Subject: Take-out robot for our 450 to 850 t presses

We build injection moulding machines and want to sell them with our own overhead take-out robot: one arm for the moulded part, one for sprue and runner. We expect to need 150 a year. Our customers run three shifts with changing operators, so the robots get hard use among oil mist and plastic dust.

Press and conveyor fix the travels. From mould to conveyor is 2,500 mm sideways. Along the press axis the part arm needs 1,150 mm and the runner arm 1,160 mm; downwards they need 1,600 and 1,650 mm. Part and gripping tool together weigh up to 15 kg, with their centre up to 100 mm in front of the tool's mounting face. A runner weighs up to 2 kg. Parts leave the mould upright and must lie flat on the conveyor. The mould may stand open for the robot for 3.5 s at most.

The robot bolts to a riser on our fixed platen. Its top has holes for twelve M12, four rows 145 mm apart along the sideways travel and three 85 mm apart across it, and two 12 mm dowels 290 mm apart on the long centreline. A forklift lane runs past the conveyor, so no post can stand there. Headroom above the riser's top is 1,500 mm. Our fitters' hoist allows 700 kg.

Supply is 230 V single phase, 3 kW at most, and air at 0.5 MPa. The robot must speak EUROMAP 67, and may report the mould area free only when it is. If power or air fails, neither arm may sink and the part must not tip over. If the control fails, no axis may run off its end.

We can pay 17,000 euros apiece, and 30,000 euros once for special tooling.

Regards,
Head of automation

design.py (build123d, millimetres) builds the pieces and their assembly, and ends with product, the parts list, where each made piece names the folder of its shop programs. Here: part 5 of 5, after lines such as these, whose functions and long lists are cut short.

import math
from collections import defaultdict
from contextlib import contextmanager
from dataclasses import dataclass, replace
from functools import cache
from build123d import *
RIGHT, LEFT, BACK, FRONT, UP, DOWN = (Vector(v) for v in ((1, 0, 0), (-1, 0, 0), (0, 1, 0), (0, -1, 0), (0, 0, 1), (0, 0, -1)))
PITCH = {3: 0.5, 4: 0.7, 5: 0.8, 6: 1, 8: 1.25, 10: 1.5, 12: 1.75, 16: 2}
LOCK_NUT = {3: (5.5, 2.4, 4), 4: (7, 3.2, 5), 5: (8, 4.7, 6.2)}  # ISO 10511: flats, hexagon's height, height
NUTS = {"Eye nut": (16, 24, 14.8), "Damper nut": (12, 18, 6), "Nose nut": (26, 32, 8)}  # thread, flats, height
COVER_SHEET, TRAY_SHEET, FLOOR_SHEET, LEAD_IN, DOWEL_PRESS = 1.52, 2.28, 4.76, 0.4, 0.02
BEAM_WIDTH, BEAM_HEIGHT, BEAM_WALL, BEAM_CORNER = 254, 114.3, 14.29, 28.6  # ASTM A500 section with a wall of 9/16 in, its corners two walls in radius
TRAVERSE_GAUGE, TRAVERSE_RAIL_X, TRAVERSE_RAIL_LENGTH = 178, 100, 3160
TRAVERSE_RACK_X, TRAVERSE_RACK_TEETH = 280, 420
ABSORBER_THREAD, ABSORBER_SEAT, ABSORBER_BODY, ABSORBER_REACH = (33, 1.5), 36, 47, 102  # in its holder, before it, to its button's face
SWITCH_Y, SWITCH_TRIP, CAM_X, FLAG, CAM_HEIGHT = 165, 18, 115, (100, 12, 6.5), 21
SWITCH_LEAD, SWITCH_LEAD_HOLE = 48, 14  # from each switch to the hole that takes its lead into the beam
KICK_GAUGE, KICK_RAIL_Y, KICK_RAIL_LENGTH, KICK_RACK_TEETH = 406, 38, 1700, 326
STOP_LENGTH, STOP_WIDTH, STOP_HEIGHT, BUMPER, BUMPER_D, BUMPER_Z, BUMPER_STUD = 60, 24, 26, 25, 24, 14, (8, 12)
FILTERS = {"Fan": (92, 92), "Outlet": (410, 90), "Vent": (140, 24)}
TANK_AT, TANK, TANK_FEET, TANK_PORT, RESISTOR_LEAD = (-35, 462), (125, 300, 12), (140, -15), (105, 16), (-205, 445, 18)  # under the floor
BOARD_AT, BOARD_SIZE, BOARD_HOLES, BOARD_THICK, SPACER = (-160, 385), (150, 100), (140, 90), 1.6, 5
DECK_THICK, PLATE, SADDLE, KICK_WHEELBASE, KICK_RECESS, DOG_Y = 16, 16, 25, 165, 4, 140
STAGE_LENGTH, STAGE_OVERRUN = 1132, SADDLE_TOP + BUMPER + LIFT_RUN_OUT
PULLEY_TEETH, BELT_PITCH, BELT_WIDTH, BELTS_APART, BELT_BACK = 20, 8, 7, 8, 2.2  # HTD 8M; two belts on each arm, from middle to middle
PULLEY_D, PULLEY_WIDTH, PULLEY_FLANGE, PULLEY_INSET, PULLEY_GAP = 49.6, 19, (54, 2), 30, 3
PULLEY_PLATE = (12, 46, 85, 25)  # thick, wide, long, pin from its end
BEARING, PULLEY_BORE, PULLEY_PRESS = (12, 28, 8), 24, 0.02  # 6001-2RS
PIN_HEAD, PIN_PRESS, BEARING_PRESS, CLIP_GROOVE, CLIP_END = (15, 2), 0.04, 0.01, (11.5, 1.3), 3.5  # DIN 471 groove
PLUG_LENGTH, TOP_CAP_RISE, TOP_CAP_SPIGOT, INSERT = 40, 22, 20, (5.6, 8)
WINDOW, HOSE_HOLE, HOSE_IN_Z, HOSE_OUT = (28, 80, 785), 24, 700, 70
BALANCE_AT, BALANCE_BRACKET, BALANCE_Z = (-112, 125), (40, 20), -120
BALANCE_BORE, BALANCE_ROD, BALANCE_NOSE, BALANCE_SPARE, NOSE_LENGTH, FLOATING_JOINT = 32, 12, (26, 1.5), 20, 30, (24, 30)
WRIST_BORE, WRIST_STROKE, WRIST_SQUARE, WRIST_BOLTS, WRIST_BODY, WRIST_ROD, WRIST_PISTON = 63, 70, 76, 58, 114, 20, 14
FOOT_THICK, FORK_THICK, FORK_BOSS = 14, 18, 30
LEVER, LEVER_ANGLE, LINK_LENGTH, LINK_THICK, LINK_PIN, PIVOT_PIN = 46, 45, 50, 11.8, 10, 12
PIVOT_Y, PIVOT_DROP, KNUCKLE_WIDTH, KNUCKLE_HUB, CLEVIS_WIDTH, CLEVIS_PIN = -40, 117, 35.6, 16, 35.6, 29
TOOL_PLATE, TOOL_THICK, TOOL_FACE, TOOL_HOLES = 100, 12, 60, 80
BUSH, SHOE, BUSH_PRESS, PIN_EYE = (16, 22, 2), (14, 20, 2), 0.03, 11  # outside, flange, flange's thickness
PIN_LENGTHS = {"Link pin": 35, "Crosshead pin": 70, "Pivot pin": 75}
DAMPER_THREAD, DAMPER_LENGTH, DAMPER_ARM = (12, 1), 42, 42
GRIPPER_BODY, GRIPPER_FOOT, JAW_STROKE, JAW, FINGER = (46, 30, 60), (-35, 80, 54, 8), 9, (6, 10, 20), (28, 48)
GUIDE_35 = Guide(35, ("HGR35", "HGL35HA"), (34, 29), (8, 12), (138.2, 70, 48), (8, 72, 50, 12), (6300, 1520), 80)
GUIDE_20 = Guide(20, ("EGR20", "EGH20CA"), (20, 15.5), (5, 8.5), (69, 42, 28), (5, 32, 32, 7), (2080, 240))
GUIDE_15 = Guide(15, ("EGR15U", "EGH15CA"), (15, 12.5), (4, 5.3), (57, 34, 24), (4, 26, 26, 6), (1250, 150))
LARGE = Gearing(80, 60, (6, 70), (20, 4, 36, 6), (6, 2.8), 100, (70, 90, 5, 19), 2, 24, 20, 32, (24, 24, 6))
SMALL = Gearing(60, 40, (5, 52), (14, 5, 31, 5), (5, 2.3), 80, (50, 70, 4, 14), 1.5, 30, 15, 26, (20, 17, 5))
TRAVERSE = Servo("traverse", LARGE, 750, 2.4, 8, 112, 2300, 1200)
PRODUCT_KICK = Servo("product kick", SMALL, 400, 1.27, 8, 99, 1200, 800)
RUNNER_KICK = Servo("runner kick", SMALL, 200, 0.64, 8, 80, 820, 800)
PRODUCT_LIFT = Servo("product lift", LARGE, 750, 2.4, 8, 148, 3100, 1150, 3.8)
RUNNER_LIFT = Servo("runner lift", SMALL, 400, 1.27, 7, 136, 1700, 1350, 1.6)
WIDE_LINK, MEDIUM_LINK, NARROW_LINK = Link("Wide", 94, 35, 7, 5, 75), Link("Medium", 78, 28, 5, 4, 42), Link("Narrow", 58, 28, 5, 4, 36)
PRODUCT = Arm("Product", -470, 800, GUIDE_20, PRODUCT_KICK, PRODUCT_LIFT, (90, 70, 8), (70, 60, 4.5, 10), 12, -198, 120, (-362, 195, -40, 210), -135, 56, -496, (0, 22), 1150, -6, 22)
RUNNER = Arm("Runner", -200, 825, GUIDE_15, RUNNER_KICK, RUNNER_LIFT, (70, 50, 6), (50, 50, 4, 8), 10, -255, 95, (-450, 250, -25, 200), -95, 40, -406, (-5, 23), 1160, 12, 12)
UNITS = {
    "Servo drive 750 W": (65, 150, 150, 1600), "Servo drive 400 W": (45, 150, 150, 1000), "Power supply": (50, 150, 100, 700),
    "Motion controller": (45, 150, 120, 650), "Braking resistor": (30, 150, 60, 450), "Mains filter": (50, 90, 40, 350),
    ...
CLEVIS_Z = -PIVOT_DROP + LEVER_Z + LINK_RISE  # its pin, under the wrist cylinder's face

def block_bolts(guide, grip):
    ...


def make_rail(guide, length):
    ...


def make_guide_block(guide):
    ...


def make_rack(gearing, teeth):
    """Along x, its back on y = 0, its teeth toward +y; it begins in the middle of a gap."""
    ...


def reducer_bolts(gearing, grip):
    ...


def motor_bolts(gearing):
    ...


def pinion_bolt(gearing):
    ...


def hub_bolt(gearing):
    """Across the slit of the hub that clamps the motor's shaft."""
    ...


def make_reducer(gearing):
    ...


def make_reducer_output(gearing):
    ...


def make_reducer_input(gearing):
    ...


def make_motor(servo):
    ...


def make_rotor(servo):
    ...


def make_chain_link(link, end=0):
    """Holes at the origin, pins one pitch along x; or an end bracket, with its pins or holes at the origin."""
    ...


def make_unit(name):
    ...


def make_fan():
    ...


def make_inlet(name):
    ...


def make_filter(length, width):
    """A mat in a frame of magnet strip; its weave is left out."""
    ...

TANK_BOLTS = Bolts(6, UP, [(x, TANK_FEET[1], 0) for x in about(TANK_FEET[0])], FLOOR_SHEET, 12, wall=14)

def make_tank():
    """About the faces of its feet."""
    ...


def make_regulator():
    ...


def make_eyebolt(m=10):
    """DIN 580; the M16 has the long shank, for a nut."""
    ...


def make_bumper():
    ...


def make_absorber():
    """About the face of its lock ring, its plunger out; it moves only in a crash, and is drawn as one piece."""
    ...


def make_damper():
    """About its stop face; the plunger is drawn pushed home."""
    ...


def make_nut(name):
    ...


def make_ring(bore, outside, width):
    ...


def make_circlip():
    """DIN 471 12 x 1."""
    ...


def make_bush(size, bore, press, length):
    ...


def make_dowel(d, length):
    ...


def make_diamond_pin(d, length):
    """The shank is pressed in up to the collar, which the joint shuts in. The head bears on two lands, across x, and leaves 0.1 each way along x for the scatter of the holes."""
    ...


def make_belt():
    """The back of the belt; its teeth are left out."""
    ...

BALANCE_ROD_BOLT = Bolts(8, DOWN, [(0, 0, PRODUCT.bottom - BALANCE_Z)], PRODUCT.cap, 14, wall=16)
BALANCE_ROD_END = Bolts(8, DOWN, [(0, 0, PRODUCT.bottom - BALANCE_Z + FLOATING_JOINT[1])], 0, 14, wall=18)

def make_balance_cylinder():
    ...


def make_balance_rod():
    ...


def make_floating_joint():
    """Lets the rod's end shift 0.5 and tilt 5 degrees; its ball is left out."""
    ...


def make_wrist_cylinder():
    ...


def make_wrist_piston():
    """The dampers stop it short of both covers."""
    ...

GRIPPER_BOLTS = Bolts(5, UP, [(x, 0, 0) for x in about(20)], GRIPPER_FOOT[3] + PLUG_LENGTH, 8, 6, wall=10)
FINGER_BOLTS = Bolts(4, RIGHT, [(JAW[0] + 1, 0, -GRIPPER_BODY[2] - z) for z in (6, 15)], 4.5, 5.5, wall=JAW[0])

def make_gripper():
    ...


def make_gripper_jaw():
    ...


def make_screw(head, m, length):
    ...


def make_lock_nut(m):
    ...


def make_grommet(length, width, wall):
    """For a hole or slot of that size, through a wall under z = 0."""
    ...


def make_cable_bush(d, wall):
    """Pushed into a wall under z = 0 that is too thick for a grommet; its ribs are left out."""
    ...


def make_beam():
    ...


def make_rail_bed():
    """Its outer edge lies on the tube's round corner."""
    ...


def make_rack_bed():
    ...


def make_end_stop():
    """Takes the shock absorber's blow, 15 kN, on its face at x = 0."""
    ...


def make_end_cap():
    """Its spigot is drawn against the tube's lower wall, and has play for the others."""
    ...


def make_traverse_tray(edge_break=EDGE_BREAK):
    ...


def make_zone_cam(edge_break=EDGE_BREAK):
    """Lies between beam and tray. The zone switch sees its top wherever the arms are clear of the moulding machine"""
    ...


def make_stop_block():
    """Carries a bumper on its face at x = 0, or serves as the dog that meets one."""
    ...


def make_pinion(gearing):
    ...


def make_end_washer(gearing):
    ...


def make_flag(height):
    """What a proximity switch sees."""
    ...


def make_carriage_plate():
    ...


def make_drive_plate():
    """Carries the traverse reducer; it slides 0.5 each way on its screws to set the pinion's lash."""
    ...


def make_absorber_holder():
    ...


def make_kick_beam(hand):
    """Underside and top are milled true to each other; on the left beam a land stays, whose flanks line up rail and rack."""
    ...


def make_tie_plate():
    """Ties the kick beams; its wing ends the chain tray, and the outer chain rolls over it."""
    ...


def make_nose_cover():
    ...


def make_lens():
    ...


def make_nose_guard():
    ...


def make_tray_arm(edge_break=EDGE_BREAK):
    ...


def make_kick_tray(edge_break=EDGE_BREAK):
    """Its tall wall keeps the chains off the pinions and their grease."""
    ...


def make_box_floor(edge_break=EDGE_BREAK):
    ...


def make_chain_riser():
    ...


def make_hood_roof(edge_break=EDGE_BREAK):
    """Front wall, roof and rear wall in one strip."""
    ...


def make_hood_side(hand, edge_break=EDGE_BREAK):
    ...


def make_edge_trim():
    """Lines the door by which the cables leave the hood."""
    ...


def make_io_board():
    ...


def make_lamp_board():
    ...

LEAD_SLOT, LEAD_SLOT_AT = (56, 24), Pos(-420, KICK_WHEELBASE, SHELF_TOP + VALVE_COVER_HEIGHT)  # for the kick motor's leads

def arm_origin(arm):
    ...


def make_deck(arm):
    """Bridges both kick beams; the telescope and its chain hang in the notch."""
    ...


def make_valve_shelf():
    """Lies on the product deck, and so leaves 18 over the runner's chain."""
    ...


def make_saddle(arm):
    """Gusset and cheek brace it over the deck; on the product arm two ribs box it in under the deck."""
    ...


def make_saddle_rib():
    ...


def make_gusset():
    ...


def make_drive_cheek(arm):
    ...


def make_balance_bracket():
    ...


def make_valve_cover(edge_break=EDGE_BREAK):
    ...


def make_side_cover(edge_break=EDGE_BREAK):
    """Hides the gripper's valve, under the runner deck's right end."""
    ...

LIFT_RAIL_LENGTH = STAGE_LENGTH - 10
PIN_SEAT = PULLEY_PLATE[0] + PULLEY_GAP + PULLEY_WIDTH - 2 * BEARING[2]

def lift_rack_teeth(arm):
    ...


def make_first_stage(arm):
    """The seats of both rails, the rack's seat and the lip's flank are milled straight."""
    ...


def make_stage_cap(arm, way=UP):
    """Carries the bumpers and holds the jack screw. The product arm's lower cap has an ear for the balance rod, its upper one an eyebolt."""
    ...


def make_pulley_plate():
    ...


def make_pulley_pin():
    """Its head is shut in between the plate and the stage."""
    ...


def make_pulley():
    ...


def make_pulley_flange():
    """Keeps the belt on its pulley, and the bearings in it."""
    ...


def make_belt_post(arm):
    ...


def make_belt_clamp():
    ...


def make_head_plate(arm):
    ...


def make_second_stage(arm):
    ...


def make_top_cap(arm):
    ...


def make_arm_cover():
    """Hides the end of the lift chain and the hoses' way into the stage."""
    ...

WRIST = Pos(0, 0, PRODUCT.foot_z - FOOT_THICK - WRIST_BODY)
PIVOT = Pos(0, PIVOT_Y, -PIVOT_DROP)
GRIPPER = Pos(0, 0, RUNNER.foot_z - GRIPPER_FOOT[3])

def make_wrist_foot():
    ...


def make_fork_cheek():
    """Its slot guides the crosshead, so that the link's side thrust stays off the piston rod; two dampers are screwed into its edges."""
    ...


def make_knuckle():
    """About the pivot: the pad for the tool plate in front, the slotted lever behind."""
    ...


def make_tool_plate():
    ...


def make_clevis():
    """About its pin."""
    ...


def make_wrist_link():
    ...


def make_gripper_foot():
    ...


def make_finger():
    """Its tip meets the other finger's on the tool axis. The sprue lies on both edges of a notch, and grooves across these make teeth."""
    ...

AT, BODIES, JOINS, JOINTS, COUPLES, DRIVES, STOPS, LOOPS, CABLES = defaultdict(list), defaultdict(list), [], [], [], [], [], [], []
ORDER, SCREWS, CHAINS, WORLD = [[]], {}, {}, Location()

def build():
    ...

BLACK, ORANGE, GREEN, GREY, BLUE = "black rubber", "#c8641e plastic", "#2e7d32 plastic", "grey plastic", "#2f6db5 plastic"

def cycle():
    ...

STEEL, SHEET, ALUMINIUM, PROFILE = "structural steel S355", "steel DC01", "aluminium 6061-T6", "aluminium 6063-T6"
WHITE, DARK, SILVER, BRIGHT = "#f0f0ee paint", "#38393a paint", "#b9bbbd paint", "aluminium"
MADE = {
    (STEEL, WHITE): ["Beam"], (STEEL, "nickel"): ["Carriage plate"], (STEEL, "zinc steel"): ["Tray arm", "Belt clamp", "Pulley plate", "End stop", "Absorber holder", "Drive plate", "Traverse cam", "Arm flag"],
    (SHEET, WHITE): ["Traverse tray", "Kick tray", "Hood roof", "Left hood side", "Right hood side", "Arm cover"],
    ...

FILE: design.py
UNIT_NAMES = {
    "Servo drive 750 W": "AC servo drive 230 V 750 W with safe torque off, dynamic brake, brake chopper and DC link terminals",
    "Servo drive 400 W": "AC servo drive 230 V 400 W with safe torque off, dynamic brake and DC link terminals",
    "Safety relay": "configurable safety relay 24 V, category 3 PL d, with delayed outputs and contactor monitoring", "Proximity switch": "inductive proximity switch 24 V, range 8 mm, with foot",
    "Balance regulator": "air regulator G1/4 with check valve, safety valve and two outlets",
    "Power supply": "power supply 230 V to 24 V 150 W", "Motion controller": "five-axis motion controller 24 V with EUROMAP 67",
    "Braking resistor": "braking resistor 50 ohm 200 W with thermal switch", "Mains filter": "mains filter 250 V 16 A", "Circuit breaker": "two-pole circuit breaker 230 V 16 A",
    "Contactor": "contactor 25 A with mirror contact, coil 24 V with varistor", "Valve manifold": "manifold of a bistable 5/2 and three 3/2 solenoid valves 24 V", "Vacuum ejector": "vacuum ejector with filter and blow-off port",
    "Air distributor": "push-in distributor 10 mm to 3 x 8 mm, with pressure switch 24 V", "Tool coupling": "tool connector with two push-in unions 6 mm and an M8 sensor socket",
    "Slide junction box": "M8 junction box 24 V", "Gripper valve": "bistable 5/2 solenoid valve 24 V with sensor socket", "Vacuum switch": "digital vacuum switch 24 V",
}


def bought(name, finish="steel", material="steel C45", grams=None, threads=()):
    return {"bought": name, "finish": finish, "material": material, **({"grams": round(grams)} if grams else {}), **({"threads": list(threads)} if threads else {})}


def stud(d, pitch, length, top=0):
    return {"male": True, "d": d, "pitch": pitch, "from": [0, 0, top], "to": [0, 0, top - length]}


def parts_list():
    pieces = {name: {"folder": name.lower().replace(" ", "_"), "material": material, "finish": finish} for (material, finish), names in MADE.items() for name in names}
    pieces["Balance bracket"]["threads"] = [{"male": False, "d": BALANCE_NOSE[0], "pitch": BALANCE_NOSE[1], "from": [*BALANCE_AT, BALANCE_Z], "to": [*BALANCE_AT, BALANCE_Z - BALANCE_BRACKET[1]]}]
    standards = {"Cap": "ISO4762", "Button": "ISO7380", "Countersunk": "ISO10642", "Set": "ISO4026"}
    pieces |= {name: {"bought": f"{standards[head]} M{m}x{length}"} for name, (head, m, length) in SCREWS.items()}
    pieces |= {f"Lock nut M{m}": {"bought": f"ISO10511 M{m}"} for m in LOCK_NUT}
    pieces |= {name: bought("rubber grommet " + size, BLACK, "TPU") for name, size in (("Product grommet", "24 x 4.5"), ("Runner grommet", "24 x 4"), ("Slot grommet", "56 x 24 x 1.5"))}
    pieces |= {f"{name} cable bush": bought("ribbed push-in rubber grommet " + size, BLACK, "TPU") for name, size in (("Beam", "14 x 15"), ("Floor", "18 x 6"))}
    pieces |= {name: bought(UNIT_NAMES[name], "#8b8e92 plastic", "ABS V0", unit[3]) for name, unit in UNITS.items()}
    for name, guide, length in (("Traverse", GUIDE_35, TRAVERSE_RAIL_LENGTH), ("Kick", GUIDE_20, KICK_RAIL_LENGTH), ("Product lift", GUIDE_20, LIFT_RAIL_LENGTH), ("Runner lift", GUIDE_15, LIFT_RAIL_LENGTH)):
        pieces[f"{name} rail"] = bought(f"linear guide rail {guide.names[0]} x {length}", material="hardened shaft steel", grams=guide.grams[0] * length / 1000)
        pieces[f"Guide block {guide.size}"] = bought(f"linear ball guide block {guide.names[1]}", material="bearing steel 100Cr6", grams=guide.grams[1], threads=block_bolts(guide, PLATE).threads())
    for name, gearing, teeth in (("Traverse", LARGE, TRAVERSE_RACK_TEETH), ("Kick", SMALL, KICK_RACK_TEETH), *((f"{a.name} lift", a.lift.gearing, lift_rack_teeth(a)) for a in (PRODUCT, RUNNER))):
        pieces[f"{name} rack"] = bought(f"hardened rack, module {gearing.module}, {teeth} teeth", "steel" if name == "Traverse" else "blackened steel", "hardened shaft steel")
    for servo in (TRAVERSE, PRODUCT_KICK, RUNNER_KICK, PRODUCT_LIFT, RUNNER_LIFT):
        gearing, title = servo.gearing, servo.joint.capitalize()
        motor = f"AC servo motor 230 V {servo.watts} W {servo.torque} N m, absolute encoder" + f", brake 24 V {servo.brake} N m" * (servo.brake > 0)
        pieces[f"{title} motor"] = bought(motor, "#2b2b2d paint", ALUMINIUM, 0.75 * servo.grams)
        pieces[f"{title} rotor"] = bought(motor, grams=0.25 * servo.grams)
        name, reducer, grams = "Kick" if "kick" in title else title, f"planetary reducer PLE{gearing.size} {servo.ratio}:1 with clamping hub and reinforced output bearings", 2100 if gearing is LARGE else 900
        pieces[f"{name} reducer"] = bought(reducer, "#55565a paint", grams=0.6 * grams, threads=reducer_bolts(gearing, PLATE).threads() + motor_bolts(gearing).threads())
        pieces[f"{name} reducer output"] = bought(reducer, grams=0.3 * grams, threads=pinion_bolt(gearing).threads())
        pieces[f"{name} reducer input"] = bought(reducer, grams=0.1 * grams, threads=hub_bolt(gearing).threads())
    for link in (WIDE_LINK, MEDIUM_LINK, NARROW_LINK):
        for part in ("link", "fixed end", "moving end"):
            pieces[f"{link.name} chain {part}"] = bought(f"drag chain {link.height} x {link.width}{' without camber' * (link is MEDIUM_LINK)}, {part}", "#222223 plastic", "PA6-GF30", link.grams)
    balance, wrist = f"air cylinder, bore {BALANCE_BORE}, stroke {PRODUCT.stroke + 2 * BALANCE_SPARE}", f"compact air cylinder, bore {WRIST_BORE}, stroke {WRIST_STROKE}, with flow controls, pilot check valves and reed switches"
    gripper = f"parallel gripper air cylinder, bore 25, stroke {2 * JAW_STROKE}, double acting, rack synchronised, with reed switch"
    return pieces | {
        "Balance cylinder": bought(balance, BRIGHT, ALUMINIUM, 900, [stud(*BALANCE_NOSE, NOSE_LENGTH)]), "Balance rod": bought(balance, "chrome", grams=850, threads=BALANCE_ROD_END.threads()),
        "Floating joint": bought("floating joint M8", "blackened steel", grams=70, threads=[*BALANCE_ROD_BOLT.threads(), stud(8, PITCH[8], BALANCE_ROD_END.reach, BALANCE_ROD_END.points[0][2] + BALANCE_ROD_END.reach)]),
        "Nose nut": bought("cylinder nose nut M26 x 1.5", "zinc steel", threads=[stud(*BALANCE_NOSE, NUTS["Nose nut"][2], NUTS["Nose nut"][2]) | {"male": False}]),
        **{name: bought("steel-filled epoxy resin for machine seats, 160 MPa, poured", "#9a958e plastic", "resin") for name in ("Rail bed", "Rack bed")},
        "Air tank": bought("air receiver 3.3 l, 1.6 MPa, with feet", "stainless steel", "stainless steel 304", 2000, TANK_BOLTS.threads()),
        "Shock absorber": bought("hydraulic safety shock absorber M33 x 1.5, stroke 23, 310 J, with lock ring", "blackened steel", grams=500, threads=[stud(*ABSORBER_THREAD, ABSORBER_SEAT)]),
        "Wrist damper": bought("hydraulic shock absorber M12 x 1, stroke 8, 9 J, with stop collar", "nickel", grams=30, threads=[stud(*DAMPER_THREAD, DAMPER_LENGTH - 6, -6)]),
        "Damper nut": {"bought": "ISO4035 M12x1"}, "Eye nut": {"bought": "ISO4032 M16"}, "Shoe": bought("flanged bronze bush 10 x 14 x 17", "bronze", "phosphor bronze"),
        **{f"{name} filter": bought("air filter mat G3 in a frame of magnet strip, {} x {}".format(*size), "#38393a plastic", "foam") for name, size in FILTERS.items()},
        "Wrist cylinder": bought(wrist, BRIGHT, ALUMINIUM, 980), "Wrist piston": bought(wrist, "chrome", grams=380, threads=[stud(12, 1.75, 12, CLEVIS_Z + CLEVIS_PIN)]),
        "Gripper": bought(gripper, DARK, ALUMINIUM, 280, GRIPPER_BOLTS.threads()),
        **{f"{hand} jaw": bought(gripper, "blackened steel", grams=16, threads=FINGER_BOLTS.threads()) for hand in ("Right", "Left")},
        "Doubling belt": bought(f"endless toothed belt HTD {2 * (STAGE_LENGTH - 2 * PULLEY_INSET) + PULLEY_TEETH * BELT_PITCH}-8M-{BELT_WIDTH}, steel cords, in pairs cut from one sleeve", BLACK, "TPU", 103),
        "Bearing inner ring": {"bought": "BEARING 6001"}, "Bearing outer ring": {"bought": "BEARING 6001"},
        "Circlip": bought("circlip DIN 471 12 x 1", "blackened steel", "spring steel"), "Bush": bought("flanged bronze bush 12 x 16 x 20", "bronze", "phosphor bronze"),
        "Dowel 6x16": {"bought": "ISO2338 6x16"}, "Dowel 8x24": {"bought": "ISO2338 8x24"},
        **{f"Diamond pin {d}x{length}": bought(f"diamond locating pin with collar, {d} x {length}, hardened and ground", material="tool steel O1") for d, length in ((6, 16), (8, 24))},
        **{name: {"bought": f"ISO2338 {PIVOT_PIN if name == 'Pivot pin' else LINK_PIN}x{length}"} for name, length in PIN_LENGTHS.items()},
        "Bumper": bought(f"urethane bumper {BUMPER_D} x {BUMPER}, 90 Shore A, with M8 stud", BLACK, "TPU", 22, [stud(BUMPER_STUD[0], PITCH[8], BUMPER_STUD[1])]),
        "Eyebolt": bought("eyebolt DIN 580 M10, yellow zinc", "brass", "mild steel S235", threads=[stud(10, 1.5, 17)]),
        "Beam eyebolt": bought("eyebolt like DIN 580, M16 x 35, yellow zinc", "brass", "mild steel S235", threads=[stud(16, 2, 35)]),
        "Fan": bought("fan 24 V 2 W, 80 x 25", "black plastic", "PBT-GF30 V0", 80),
        **{name: bought(f"keyed industrial connector, {kind}, surface housing with cable gland", "#8b8e92 paint", "aluminium A380", grams)
           for name, kind, grams in (("Inlet", "2 poles and earth, 16 A 250 V", 260), ("Pendant socket", "17 poles, 24 V", 240), ("Machine socket", "EUROMAP 67, 50 poles", 520))},
        "Filter regulator": bought("air filter regulator G1/4 with shut-off valve, gauge and bracket", "#8b8e92 paint", "aluminium A380", 330),
        "Insert": bought("knurled threaded insert M4 x 8", "brass", "brass C360", threads=[{"male": False, "d": 4, "pitch": PITCH[4], "from": [0, 0, 0], "to": [0, 0, INSERT[1]]}]),
        "Spacer": bought("nylon spacer 3.2 x 6 x 5", "white plastic", "PA6"), "Earth lug": bought("ring terminal M5", "tin", "copper"),
        "Pulley spacer": bought("steel spacer 12 x 15 x 6"), "Edge trim": bought("clip-on edge trim with steel core, for 1.5 sheet", BLACK, "TPU"),
    }


def copies(name, piece):
    return [place * piece for place in AT[name]]


if __name__ == "__main__":
    build()
    assembly = Compound(children=[
        *copies("Beam", make_beam()),  # Beam
        *copies("Traverse rail", make_rail(GUIDE_35, TRAVERSE_RAIL_LENGTH)),  # Traverse rail
        *copies("Traverse rack", make_rack(LARGE, TRAVERSE_RACK_TEETH)),  # Traverse rack
        *copies("End cap", make_end_cap()),  # End cap
        *copies("Eyebolt", make_eyebolt()),  # Eyebolt
        *copies("Traverse tray", make_traverse_tray()),  # Traverse tray
        *copies("Zone cam", make_zone_cam()),  # Zone cam
        *copies("Inlet", make_inlet("Inlet")),  # Inlet
        *copies("Pendant socket", make_inlet("Pendant socket")),  # Pendant socket
        *copies("Machine socket", make_inlet("Machine socket")),  # Machine socket
        *copies("Beam eyebolt", make_eyebolt(16)),  # Beam eyebolt
        *copies("Eye nut", make_nut("Eye nut")),  # Eye nut
        *copies("End stop", make_end_stop()),  # End stop
        *copies("Proximity switch", make_unit("Proximity switch")),  # Proximity switch
        *copies("Rail bed", make_rail_bed()),  # Rail bed
        *copies("Rack bed", make_rack_bed()),  # Rack bed
        *copies("Beam cable bush", make_cable_bush(SWITCH_LEAD_HOLE, BEAM_WALL)),  # Beam cable bush
        *copies("Absorber holder", make_absorber_holder()),  # Absorber holder
        *copies("Shock absorber", make_absorber()),  # Shock absorber
        *copies("Traverse cam", make_flag(CAM_HEIGHT)),  # Traverse cam
        *copies("Drive plate", make_drive_plate()),  # Drive plate
        *copies("Medium chain fixed end", make_chain_link(MEDIUM_LINK, -1)),  # Medium chain fixed end
        *copies("Medium chain moving end", make_chain_link(MEDIUM_LINK, 1)),  # Medium chain moving end
        *copies("Medium chain link", make_chain_link(MEDIUM_LINK)),  # Medium chain link
        *copies("Earth lug", make_ring(5.3, 12, 1)),  # Earth lug
        *copies("Filter regulator", make_regulator()),  # Filter regulator
        *copies("Wide chain fixed end", make_chain_link(WIDE_LINK, -1)),  # Wide chain fixed end
        *copies("Lock nut M5", make_lock_nut(5)),  # Lock nut M5
        *copies("Stop block", make_stop_block()),  # Stop block
        *copies("Bumper", make_bumper()),  # Bumper
        *copies("Guide block 35", make_guide_block(GUIDE_35)),  # Guide block 35
        *copies("Carriage plate", make_carriage_plate()),  # Carriage plate
        *copies("Traverse reducer", make_reducer(LARGE)),  # Traverse reducer
        *copies("Traverse reducer output", make_reducer_output(LARGE)),  # Traverse reducer output
        *copies("Traverse reducer input", make_reducer_input(LARGE)),  # Traverse reducer input
        *copies("Large pinion", make_pinion(LARGE)),  # Large pinion
        *copies("Large end washer", make_end_washer(LARGE)),  # Large end washer
        *copies("Traverse motor", make_motor(TRAVERSE)),  # Traverse motor
        *copies("Traverse rotor", make_rotor(TRAVERSE)),  # Traverse rotor
        *copies("Dowel 8x24", make_dowel(8, 24)),  # Dowel 8x24
        *copies("Diamond pin 8x24", make_diamond_pin(8, 24)),  # Diamond pin 8x24
        *copies("Left kick beam", make_kick_beam(-1)),  # Left kick beam
        *copies("Right kick beam", make_kick_beam(1)),  # Right kick beam
        *copies("Kick rail", make_rail(GUIDE_20, KICK_RAIL_LENGTH)),  # Kick rail
        *copies("Kick rack", make_rack(SMALL, KICK_RACK_TEETH)),  # Kick rack
        *copies("Tray arm", make_tray_arm()),  # Tray arm
        *copies("Kick tray", make_kick_tray()),  # Kick tray
        *copies("Narrow chain fixed end", make_chain_link(NARROW_LINK, -1)),  # Narrow chain fixed end
        *copies("Lock nut M4", make_lock_nut(4)),  # Lock nut M4
        *copies("Guide block 20", make_guide_block(GUIDE_20)),  # Guide block 20
        *copies("Runner deck", make_deck(RUNNER)),  # Runner deck
        *copies("Dowel 6x16", make_dowel(6, 16)),  # Dowel 6x16
        *copies("Diamond pin 6x16", make_diamond_pin(6, 16)),  # Diamond pin 6x16
        *copies("Kick reducer", make_reducer(SMALL)),  # Kick reducer
        *copies("Kick reducer output", make_reducer_output(SMALL)),  # Kick reducer output
        *copies("Kick reducer input", make_reducer_input(SMALL)),  # Kick reducer input
        *copies("Small pinion", make_pinion(SMALL)),  # Small pinion
        *copies("Small end washer", make_end_washer(SMALL)),  # Small end washer
        *copies("Runner kick motor", make_motor(RUNNER_KICK)),  # Runner kick motor
        *copies("Runner kick rotor", make_rotor(RUNNER_KICK)),  # Runner kick rotor
        *copies("Narrow chain moving end", make_chain_link(NARROW_LINK, 1)),  # Narrow chain moving end
        *copies("Runner saddle", make_saddle(RUNNER)),  # Runner saddle
        *copies("Guide block 15", make_guide_block(GUIDE_15)),  # Guide block 15
        *copies("Gusset", make_gusset()),  # Gusset
        *copies("Runner first stage", make_first_stage(RUNNER)),  # Runner first stage
        *copies("Runner lift rail", make_rail(RUNNER.guide, LIFT_RAIL_LENGTH)),  # Runner lift rail
        *copies("Runner lift rack", make_rack(RUNNER.lift.gearing, lift_rack_teeth(RUNNER))),  # Runner lift rack
        *copies("Pulley plate", make_pulley_plate()),  # Pulley plate
        *copies("Pulley pin", make_pulley_pin()),  # Pulley pin
        *copies("Pulley spacer", make_ring(BEARING[0] + 0.2, PIN_HEAD[0], PIN_SEAT - PULLEY_PLATE[0])),  # Pulley spacer
        *copies("Pulley", make_pulley()),  # Pulley
        *copies("Bearing inner ring", make_ring(BEARING[0], 17.1, BEARING[2])),  # Bearing inner ring
        *copies("Bearing outer ring", make_ring(17.2, *BEARING[1:])),  # Bearing outer ring
        *copies("Circlip", make_circlip()),  # Circlip
        *copies("Doubling belt", make_belt()),  # Doubling belt
        *copies("Pulley flange", make_pulley_flange()),  # Pulley flange
        *copies("Runner head plate", make_head_plate(RUNNER)),  # Runner head plate
        *copies("Runner second stage", make_second_stage(RUNNER)),  # Runner second stage
        *copies("Runner grommet", make_grommet(HOSE_HOLE, HOSE_HOLE, RUNNER.second[2])),  # Runner grommet
        *copies("Runner top cap", make_top_cap(RUNNER)),  # Runner top cap
        *copies("Insert", make_ring(4, INSERT[0] + 0.06, INSERT[1])),  # Insert
        *copies("Runner stage cap", make_stage_cap(RUNNER)),  # Runner stage cap
        *copies("Runner belt post", make_belt_post(RUNNER)),  # Runner belt post
        *copies("Belt clamp", make_belt_clamp()),  # Belt clamp
        *copies("Runner drive cheek", make_drive_cheek(RUNNER)),  # Runner drive cheek
        *copies("Runner lift reducer", make_reducer(SMALL)),  # Runner lift reducer
        *copies("Runner lift reducer output", make_reducer_output(SMALL)),  # Runner lift reducer output
        *copies("Runner lift reducer input", make_reducer_input(SMALL)),  # Runner lift reducer input
        *copies("Runner lift motor", make_motor(RUNNER_LIFT)),  # Runner lift motor
        *copies("Runner lift rotor", make_rotor(RUNNER_LIFT)),  # Runner lift rotor
        *copies("Gripper foot", make_gripper_foot()),  # Gripper foot
        *copies("Gripper", make_gripper()),  # Gripper
        *copies("Right jaw", make_gripper_jaw()),  # Right jaw
        *copies("Left jaw", make_gripper_jaw()),  # Left jaw
        *copies("Finger", make_finger()),  # Finger
        *copies("Gripper valve", make_unit("Gripper valve")),  # Gripper valve
        *copies("Product deck", make_deck(PRODUCT)),  # Product deck
        *copies("Product kick motor", make_motor(PRODUCT_KICK)),  # Product kick motor
        *copies("Product kick rotor", make_rotor(PRODUCT_KICK)),  # Product kick rotor
        *copies("Product saddle", make_saddle(PRODUCT)),  # Product saddle
        *copies("Saddle rib", make_saddle_rib()),  # Saddle rib
        *copies("Valve shelf", make_valve_shelf()),  # Valve shelf
        *copies("Arm flag", make_flag(FLAG[2])),  # Arm flag
        *copies("Balance bracket", make_balance_bracket()),  # Balance bracket
        *copies("Product first stage", make_first_stage(PRODUCT)),  # Product first stage
        *copies("Product lift rail", make_rail(PRODUCT.guide, LIFT_RAIL_LENGTH)),  # Product lift rail
        *copies("Product lift rack", make_rack(PRODUCT.lift.gearing, lift_rack_teeth(PRODUCT))),  # Product lift rack
        *copies("Product head plate", make_head_plate(PRODUCT)),  # Product head plate
        *copies("Product second stage", make_second_stage(PRODUCT)),  # Product second stage
        *copies("Product grommet", make_grommet(HOSE_HOLE, HOSE_HOLE, PRODUCT.second[2])),  # Product grommet
        *copies("Product top cap", make_top_cap(PRODUCT)),  # Product top cap
        *copies("Product upper cap", make_stage_cap(PRODUCT, UP)),  # Product upper cap
        *copies("Product lower cap", make_stage_cap(PRODUCT, DOWN)),  # Product lower cap
        *copies("Product belt post", make_belt_post(PRODUCT)),  # Product belt post
        *copies("Product drive cheek", make_drive_cheek(PRODUCT)),  # Product drive cheek
        *copies("Product lift reducer", make_reducer(LARGE)),  # Product lift reducer
        *copies("Product lift reducer output", make_reducer_output(LARGE)),  # Product lift reducer output
        *copies("Product lift reducer input", make_reducer_input(LARGE)),  # Product lift reducer input
        *copies("Product lift motor", make_motor(PRODUCT_LIFT)),  # Product lift motor
        *copies("Product lift rotor", make_rotor(PRODUCT_LIFT)),  # Product lift rotor
        *copies("Wrist cylinder", make_wrist_cylinder()),  # Wrist cylinder
        *copies("Wrist piston", make_wrist_piston()),  # Wrist piston
        *copies("Clevis", make_clevis()),  # Clevis
        *copies("Wrist link", make_wrist_link()),  # Wrist link
        *copies("Link pin", make_dowel(LINK_PIN, PIN_LENGTHS["Link pin"])),  # Link pin
        *copies("Knuckle", make_knuckle()),  # Knuckle
        *copies("Pivot pin", make_dowel(PIVOT_PIN, PIN_LENGTHS["Pivot pin"])),  # Pivot pin
        *copies("Fork cheek", make_fork_cheek()),  # Fork cheek
        *copies("Crosshead pin", make_dowel(LINK_PIN, PIN_LENGTHS["Crosshead pin"])),  # Crosshead pin
        *copies("Shoe", make_bush(SHOE, LINK_PIN - BUSH_PRESS, 0, 15)),  # Shoe
        *copies("Wrist damper", make_damper()),  # Wrist damper
        *copies("Damper nut", make_nut("Damper nut")),  # Damper nut
        *copies("Bush", make_bush(BUSH, PIVOT_PIN + 0.04, BUSH_PRESS, FORK_THICK)),  # Bush
        *copies("Wrist foot", make_wrist_foot()),  # Wrist foot
        *copies("Tool plate", make_tool_plate()),  # Tool plate
        *copies("Tool coupling", make_unit("Tool coupling")),  # Tool coupling
        *copies("Balance cylinder", make_balance_cylinder()),  # Balance cylinder
        *copies("Balance rod", make_balance_rod()),  # Balance rod
        *copies("Nose nut", make_nut("Nose nut")),  # Nose nut
        *copies("Floating joint", make_floating_joint()),  # Floating joint
        *copies("Slide junction box", make_unit("Slide junction box")),  # Slide junction box
        *copies("Valve manifold", make_unit("Valve manifold")),  # Valve manifold
        *copies("Vacuum ejector", make_unit("Vacuum ejector")),  # Vacuum ejector
        *copies("Tie plate", make_tie_plate()),  # Tie plate
        *copies("Spacer", make_ring(3.2, 6, SPACER)),  # Spacer
        *copies("Lamp board", make_lamp_board()),  # Lamp board
        *copies("Nose cover", make_nose_cover()),  # Nose cover
        *copies("Lens", make_lens()),  # Lens
        *copies("Nose guard", make_nose_guard()),  # Nose guard
        *copies("Box floor", make_box_floor()),  # Box floor
        *copies("Servo drive 750 W", make_unit("Servo drive 750 W")),  # Servo drive 750 W
        *copies("Servo drive 400 W", make_unit("Servo drive 400 W")),  # Servo drive 400 W
        *copies("Power supply", make_unit("Power supply")),  # Power supply
        *copies("Motion controller", make_unit("Motion controller")),  # Motion controller
        *copies("Braking resistor", make_unit("Braking resistor")),  # Braking resistor
        *copies("Mains filter", make_unit("Mains filter")),  # Mains filter
        *copies("Circuit breaker", make_unit("Circuit breaker")),  # Circuit breaker
        *copies("Contactor", make_unit("Contactor")),  # Contactor
        *copies("Safety relay", make_unit("Safety relay")),  # Safety relay
        *copies("Balance regulator", make_unit("Balance regulator")),  # Balance regulator
        *copies("Air tank", make_tank()),  # Air tank
        *copies("Floor cable bush", make_cable_bush(RESISTOR_LEAD[2], FLOOR_SHEET)),  # Floor cable bush
        *copies("Fan filter", make_filter(*FILTERS["Fan"])),  # Fan filter
        *copies("Outlet filter", make_filter(*FILTERS["Outlet"])),  # Outlet filter
        *copies("Vent filter", make_filter(*FILTERS["Vent"])),  # Vent filter
        *copies("Fan", make_fan()),  # Fan
        *copies("IO board", make_io_board()),  # IO board
        *copies("Air distributor", make_unit("Air distributor")),  # Air distributor
        *copies("Chain riser", make_chain_riser()),  # Chain riser
        *copies("Wide chain moving end", make_chain_link(WIDE_LINK, 1)),  # Wide chain moving end
        *copies("Wide chain link", make_chain_link(WIDE_LINK)),  # Wide chain link
        *copies("Narrow chain link", make_chain_link(NARROW_LINK)),  # Narrow chain link
        *copies("Hood roof", make_hood_roof()),  # Hood roof
        *copies("Left hood side", make_hood_side(-1)),  # Left hood side
        *copies("Right hood side", make_hood_side(1)),  # Right hood side
        *copies("Edge trim", make_edge_trim()),  # Edge trim
        *copies("Valve cover", make_valve_cover()),  # Valve cover
        *copies("Slot grommet", make_grommet(*LEAD_SLOT, COVER_SHEET)),  # Slot grommet
        *copies("Vacuum switch", make_unit("Vacuum switch")),  # Vacuum switch
        *copies("Lock nut M3", make_lock_nut(3)),  # Lock nut M3
        *copies("Side cover", make_side_cover()),  # Side cover
        *copies("Arm cover", make_arm_cover()),  # Arm cover
        *copies("Button screw M4x8", make_screw("Button", 4, 8)),  # Button screw M4x8

        *copies("Button screw M4x10", make_screw("Button", 4, 10)),  # Button screw M4x10
        *copies("Button screw M4x12", make_screw("Button", 4, 12)),  # Button screw M4x12
        *copies("Button screw M5x10", make_screw("Button", 5, 10)),  # Button screw M5x10
        *copies("Button screw M5x16", make_screw("Button", 5, 16)),  # Button screw M5x16
        *copies("Button screw M5x20", make_screw("Button", 5, 20)),  # Button screw M5x20
        *copies("Button screw M5x25", make_screw("Button", 5, 25)),  # Button screw M5x25
        *copies("Button screw M5x45", make_screw("Button", 5, 45)),  # Button screw M5x45
        *copies("Button screw M6x20", make_screw("Button", 6, 20)),  # Button screw M6x20
        *copies("Button screw M6x25", make_screw("Button", 6, 25)),  # Button screw M6x25
        *copies("Cap screw M3x8", make_screw("Cap", 3, 8)),  # Cap screw M3x8
        *copies("Cap screw M3x10", make_screw("Cap", 3, 10)),  # Cap screw M3x10
        *copies("Cap screw M3x12", make_screw("Cap", 3, 12)),  # Cap screw M3x12
        *copies("Cap screw M4x8", make_screw("Cap", 4, 8)),  # Cap screw M4x8
        *copies("Cap screw M4x10", make_screw("Cap", 4, 10)),  # Cap screw M4x10
        *copies("Cap screw M4x12", make_screw("Cap", 4, 12)),  # Cap screw M4x12
        *copies("Cap screw M4x16", make_screw("Cap", 4, 16)),  # Cap screw M4x16
        *copies("Cap screw M4x20", make_screw("Cap", 4, 20)),  # Cap screw M4x20
        *copies("Cap screw M4x25", make_screw("Cap", 4, 25)),  # Cap screw M4x25
        *copies("Cap screw M4x30", make_screw("Cap", 4, 30)),  # Cap screw M4x30
        *copies("Cap screw M5x12", make_screw("Cap", 5, 12)),  # Cap screw M5x12
        *copies("Cap screw M5x16", make_screw("Cap", 5, 16)),  # Cap screw M5x16
        *copies("Cap screw M5x20", make_screw("Cap", 5, 20)),  # Cap screw M5x20
        *copies("Cap screw M5x25", make_screw("Cap", 5, 25)),  # Cap screw M5x25
        *copies("Cap screw M5x35", make_screw("Cap", 5, 35)),  # Cap screw M5x35
        *copies("Cap screw M5x50", make_screw("Cap", 5, 50)),  # Cap screw M5x50
        *copies("Cap screw M5x55", make_screw("Cap", 5, 55)),  # Cap screw M5x55
        *copies("Cap screw M5x65", make_screw("Cap", 5, 65)),  # Cap screw M5x65
        *copies("Cap screw M6x16", make_screw("Cap", 6, 16)),  # Cap screw M6x16
        *copies("Cap screw M6x20", make_screw("Cap", 6, 20)),  # Cap screw M6x20
        *copies("Cap screw M6x25", make_screw("Cap", 6, 25)),  # Cap screw M6x25
        *copies("Cap screw M6x30", make_screw("Cap", 6, 30)),  # Cap screw M6x30
        *copies("Cap screw M6x35", make_screw("Cap", 6, 35)),  # Cap screw M6x35
        *copies("Cap screw M6x140", make_screw("Cap", 6, 140)),  # Cap screw M6x140
        *copies("Cap screw M8x20", make_screw("Cap", 8, 20)),  # Cap screw M8x20
        *copies("Cap screw M8x25", make_screw("Cap", 8, 25)),  # Cap screw M8x25
        *copies("Cap screw M8x30", make_screw("Cap", 8, 30)),  # Cap screw M8x30
        *copies("Cap screw M8x35", make_screw("Cap", 8, 35)),  # Cap screw M8x35
        *copies("Cap screw M10x20", make_screw("Cap", 10, 20)),  # Cap screw M10x20
        *copies("Cap screw M10x45", make_screw("Cap", 10, 45)),  # Cap screw M10x45
        *copies("Countersunk screw M5x16", make_screw("Countersunk", 5, 16)),  # Countersunk screw M5x16
        *copies("Countersunk screw M6x16", make_screw("Countersunk", 6, 16)),  # Countersunk screw M6x16
        *copies("Set screw M4x6", make_screw("Set", 4, 6)),  # Set screw M4x6
        *copies("Set screw M5x10", make_screw("Set", 5, 10)),  # Set screw M5x10
    ])

    product = {
        "name": "Take-out robot with product arm and runner arm",
        "yearly": 150,
        "pieces": parts_list(),
        "bodies": BODIES,
        "joins": JOINS,
        "joints": JOINTS,
        # Each range ends where a buffer is touched, past the soft limit by its run-out. Unbraked and with its motor still pushing, the traverse brings 240 J to an absorber of 310 J;
        # a bumper takes 70 J at half its height, against 41 J of a kick, 57 J of the runner lift, and 125 J of the product lift on two, each with its motor still pushing.
        "stops": STOPS,
        "loops": LOOPS,
        "couples": COUPLES,
        "drives": DRIVES,  # the product lift's figures leave out the balance cylinder, which lifts 285 to 345 N more
        "tools": [{"on": "Tool plate-1", "at": (arm_origin(PRODUCT) * WRIST * PIVOT * Pos(0, -TOOL_FACE, 0)).position, "payload_kg": 15},
                  {"on": "Gripper-1", "at": (arm_origin(RUNNER) * GRIPPER * Pos(0, 0, -100)).position, "payload_kg": 2}],
        # 230 V 16 A (3.0 kVA): inlet, traverse chain (single cores of 2.5 mm2), breaker, filter, two contactors in series, and from drive to drive in 3 x 1.5 mm2;
        #   ahead of the contactors, the 24 V supply. Earth goes from the inlet to studs on the beam and the box floor, on to the hood's stud, and by the motor cables to each motor.
        #   Traverse motor (750 W, 4 A, 12 A peak): drive 1, leads inside the hood.
        #   Product lift (750 W, 4 A, 12 A peak) and kick (400 W, 7.2 A peak): drives 2 and 3, outer kick chain; 4 x 0.75 mm2.
        #   Runner kick (200 W, 4.5 A peak) and lift (400 W, 7.2 A peak): drives 4 and 5, inner kick chain; 4 x 0.75 mm2.
        #   Each encoder takes 5 V from its drive, by a cable of its own.
        # 385 V DC link: from drive to drive in 2 x 1.5 mm2. Drive 1's chopper feeds the braking resistor (7.7 A) under the floor, whose thermal switch goes to the safety relay.
        # 24 V 6.5 A: motion controller (0.5 A), safety relay (0.5 A with both contactor coils) and I/O board (fuse 4 A). The board switches both brakes (0.4 A each, a cable of their own),
        #   seven valve coils (0.1 A each, signal cables) and the nose lamp (30 mA, inside the left kick beam), and feeds the fan (0.1 A).
        #   Wrist, grip, vacuum, tool and air pressure switches come back to its optocouplers.
        # Stop, category 1: both channels of the pendant's and the moulding machine's stop buttons, and both overtravel switches of the traverse, go to the safety relay.
        #   It has the drives ramp down at once (the traverse in 0.2 s and 120 mm, the lifts in 0.1 s), and 0.3 s later opens their safe-torque-off line and both contactors.
        #   Each contactor has its own output and lead, and its mirror contact is read before a restart. The brakes' 24 V goes through a contact of each, in series,
        #   to a plug of its own on the board; a suppressor diode at each brake lets it close in 20 ms. If the mains fail, the drives' dynamic brakes short the motors.
        # Interlock: the arm-up switch on each slide and the zone switch under the carriage go to the safety relay. It gives EUROMAP 67 "mould area free" only while
        #   both arm-up switches see their flags, or the zone switch sees its cam on the unloading side; a dead switch or a broken lead withholds it.
        #   By the lead between them, the motion controller reports the encoders' word on each of the three to relay inputs of their own.
        #   A switch counts only while its encoder agrees, and a pair that stays at odds blocks the signal.
        # Air, 0.5 MPa: filter regulator, traverse chain, distributor with pressure switch, kick chains, valves; on to the wrist, the gripper, the ejector, and the tool coupling
        #   (vacuum and chuck air). Pilot check valves hold the wrist if the air fails. The balance cylinder's 0.55 l go to and from a 3.3 l tank by a 10 mm hose,
        #   between 0.41 and 0.5 MPa; its regulator only makes up leaks, and a check valve keeps it filled.
        "cables": CABLES,
        "order": ORDER[0],
        "show": cycle(),
        "stands": False,
        "mounted": ["Beam-1"],
        "part_of": "injection moulding machine",  # sold by itself, and bolted to that machine's riser inside its guards
        "spec": {"grams": 603000, "volts": 230, "watts": 3000, "loads": [{"on": "Tool plate-1", "newtons": 150, "way": DOWN}]},
    }
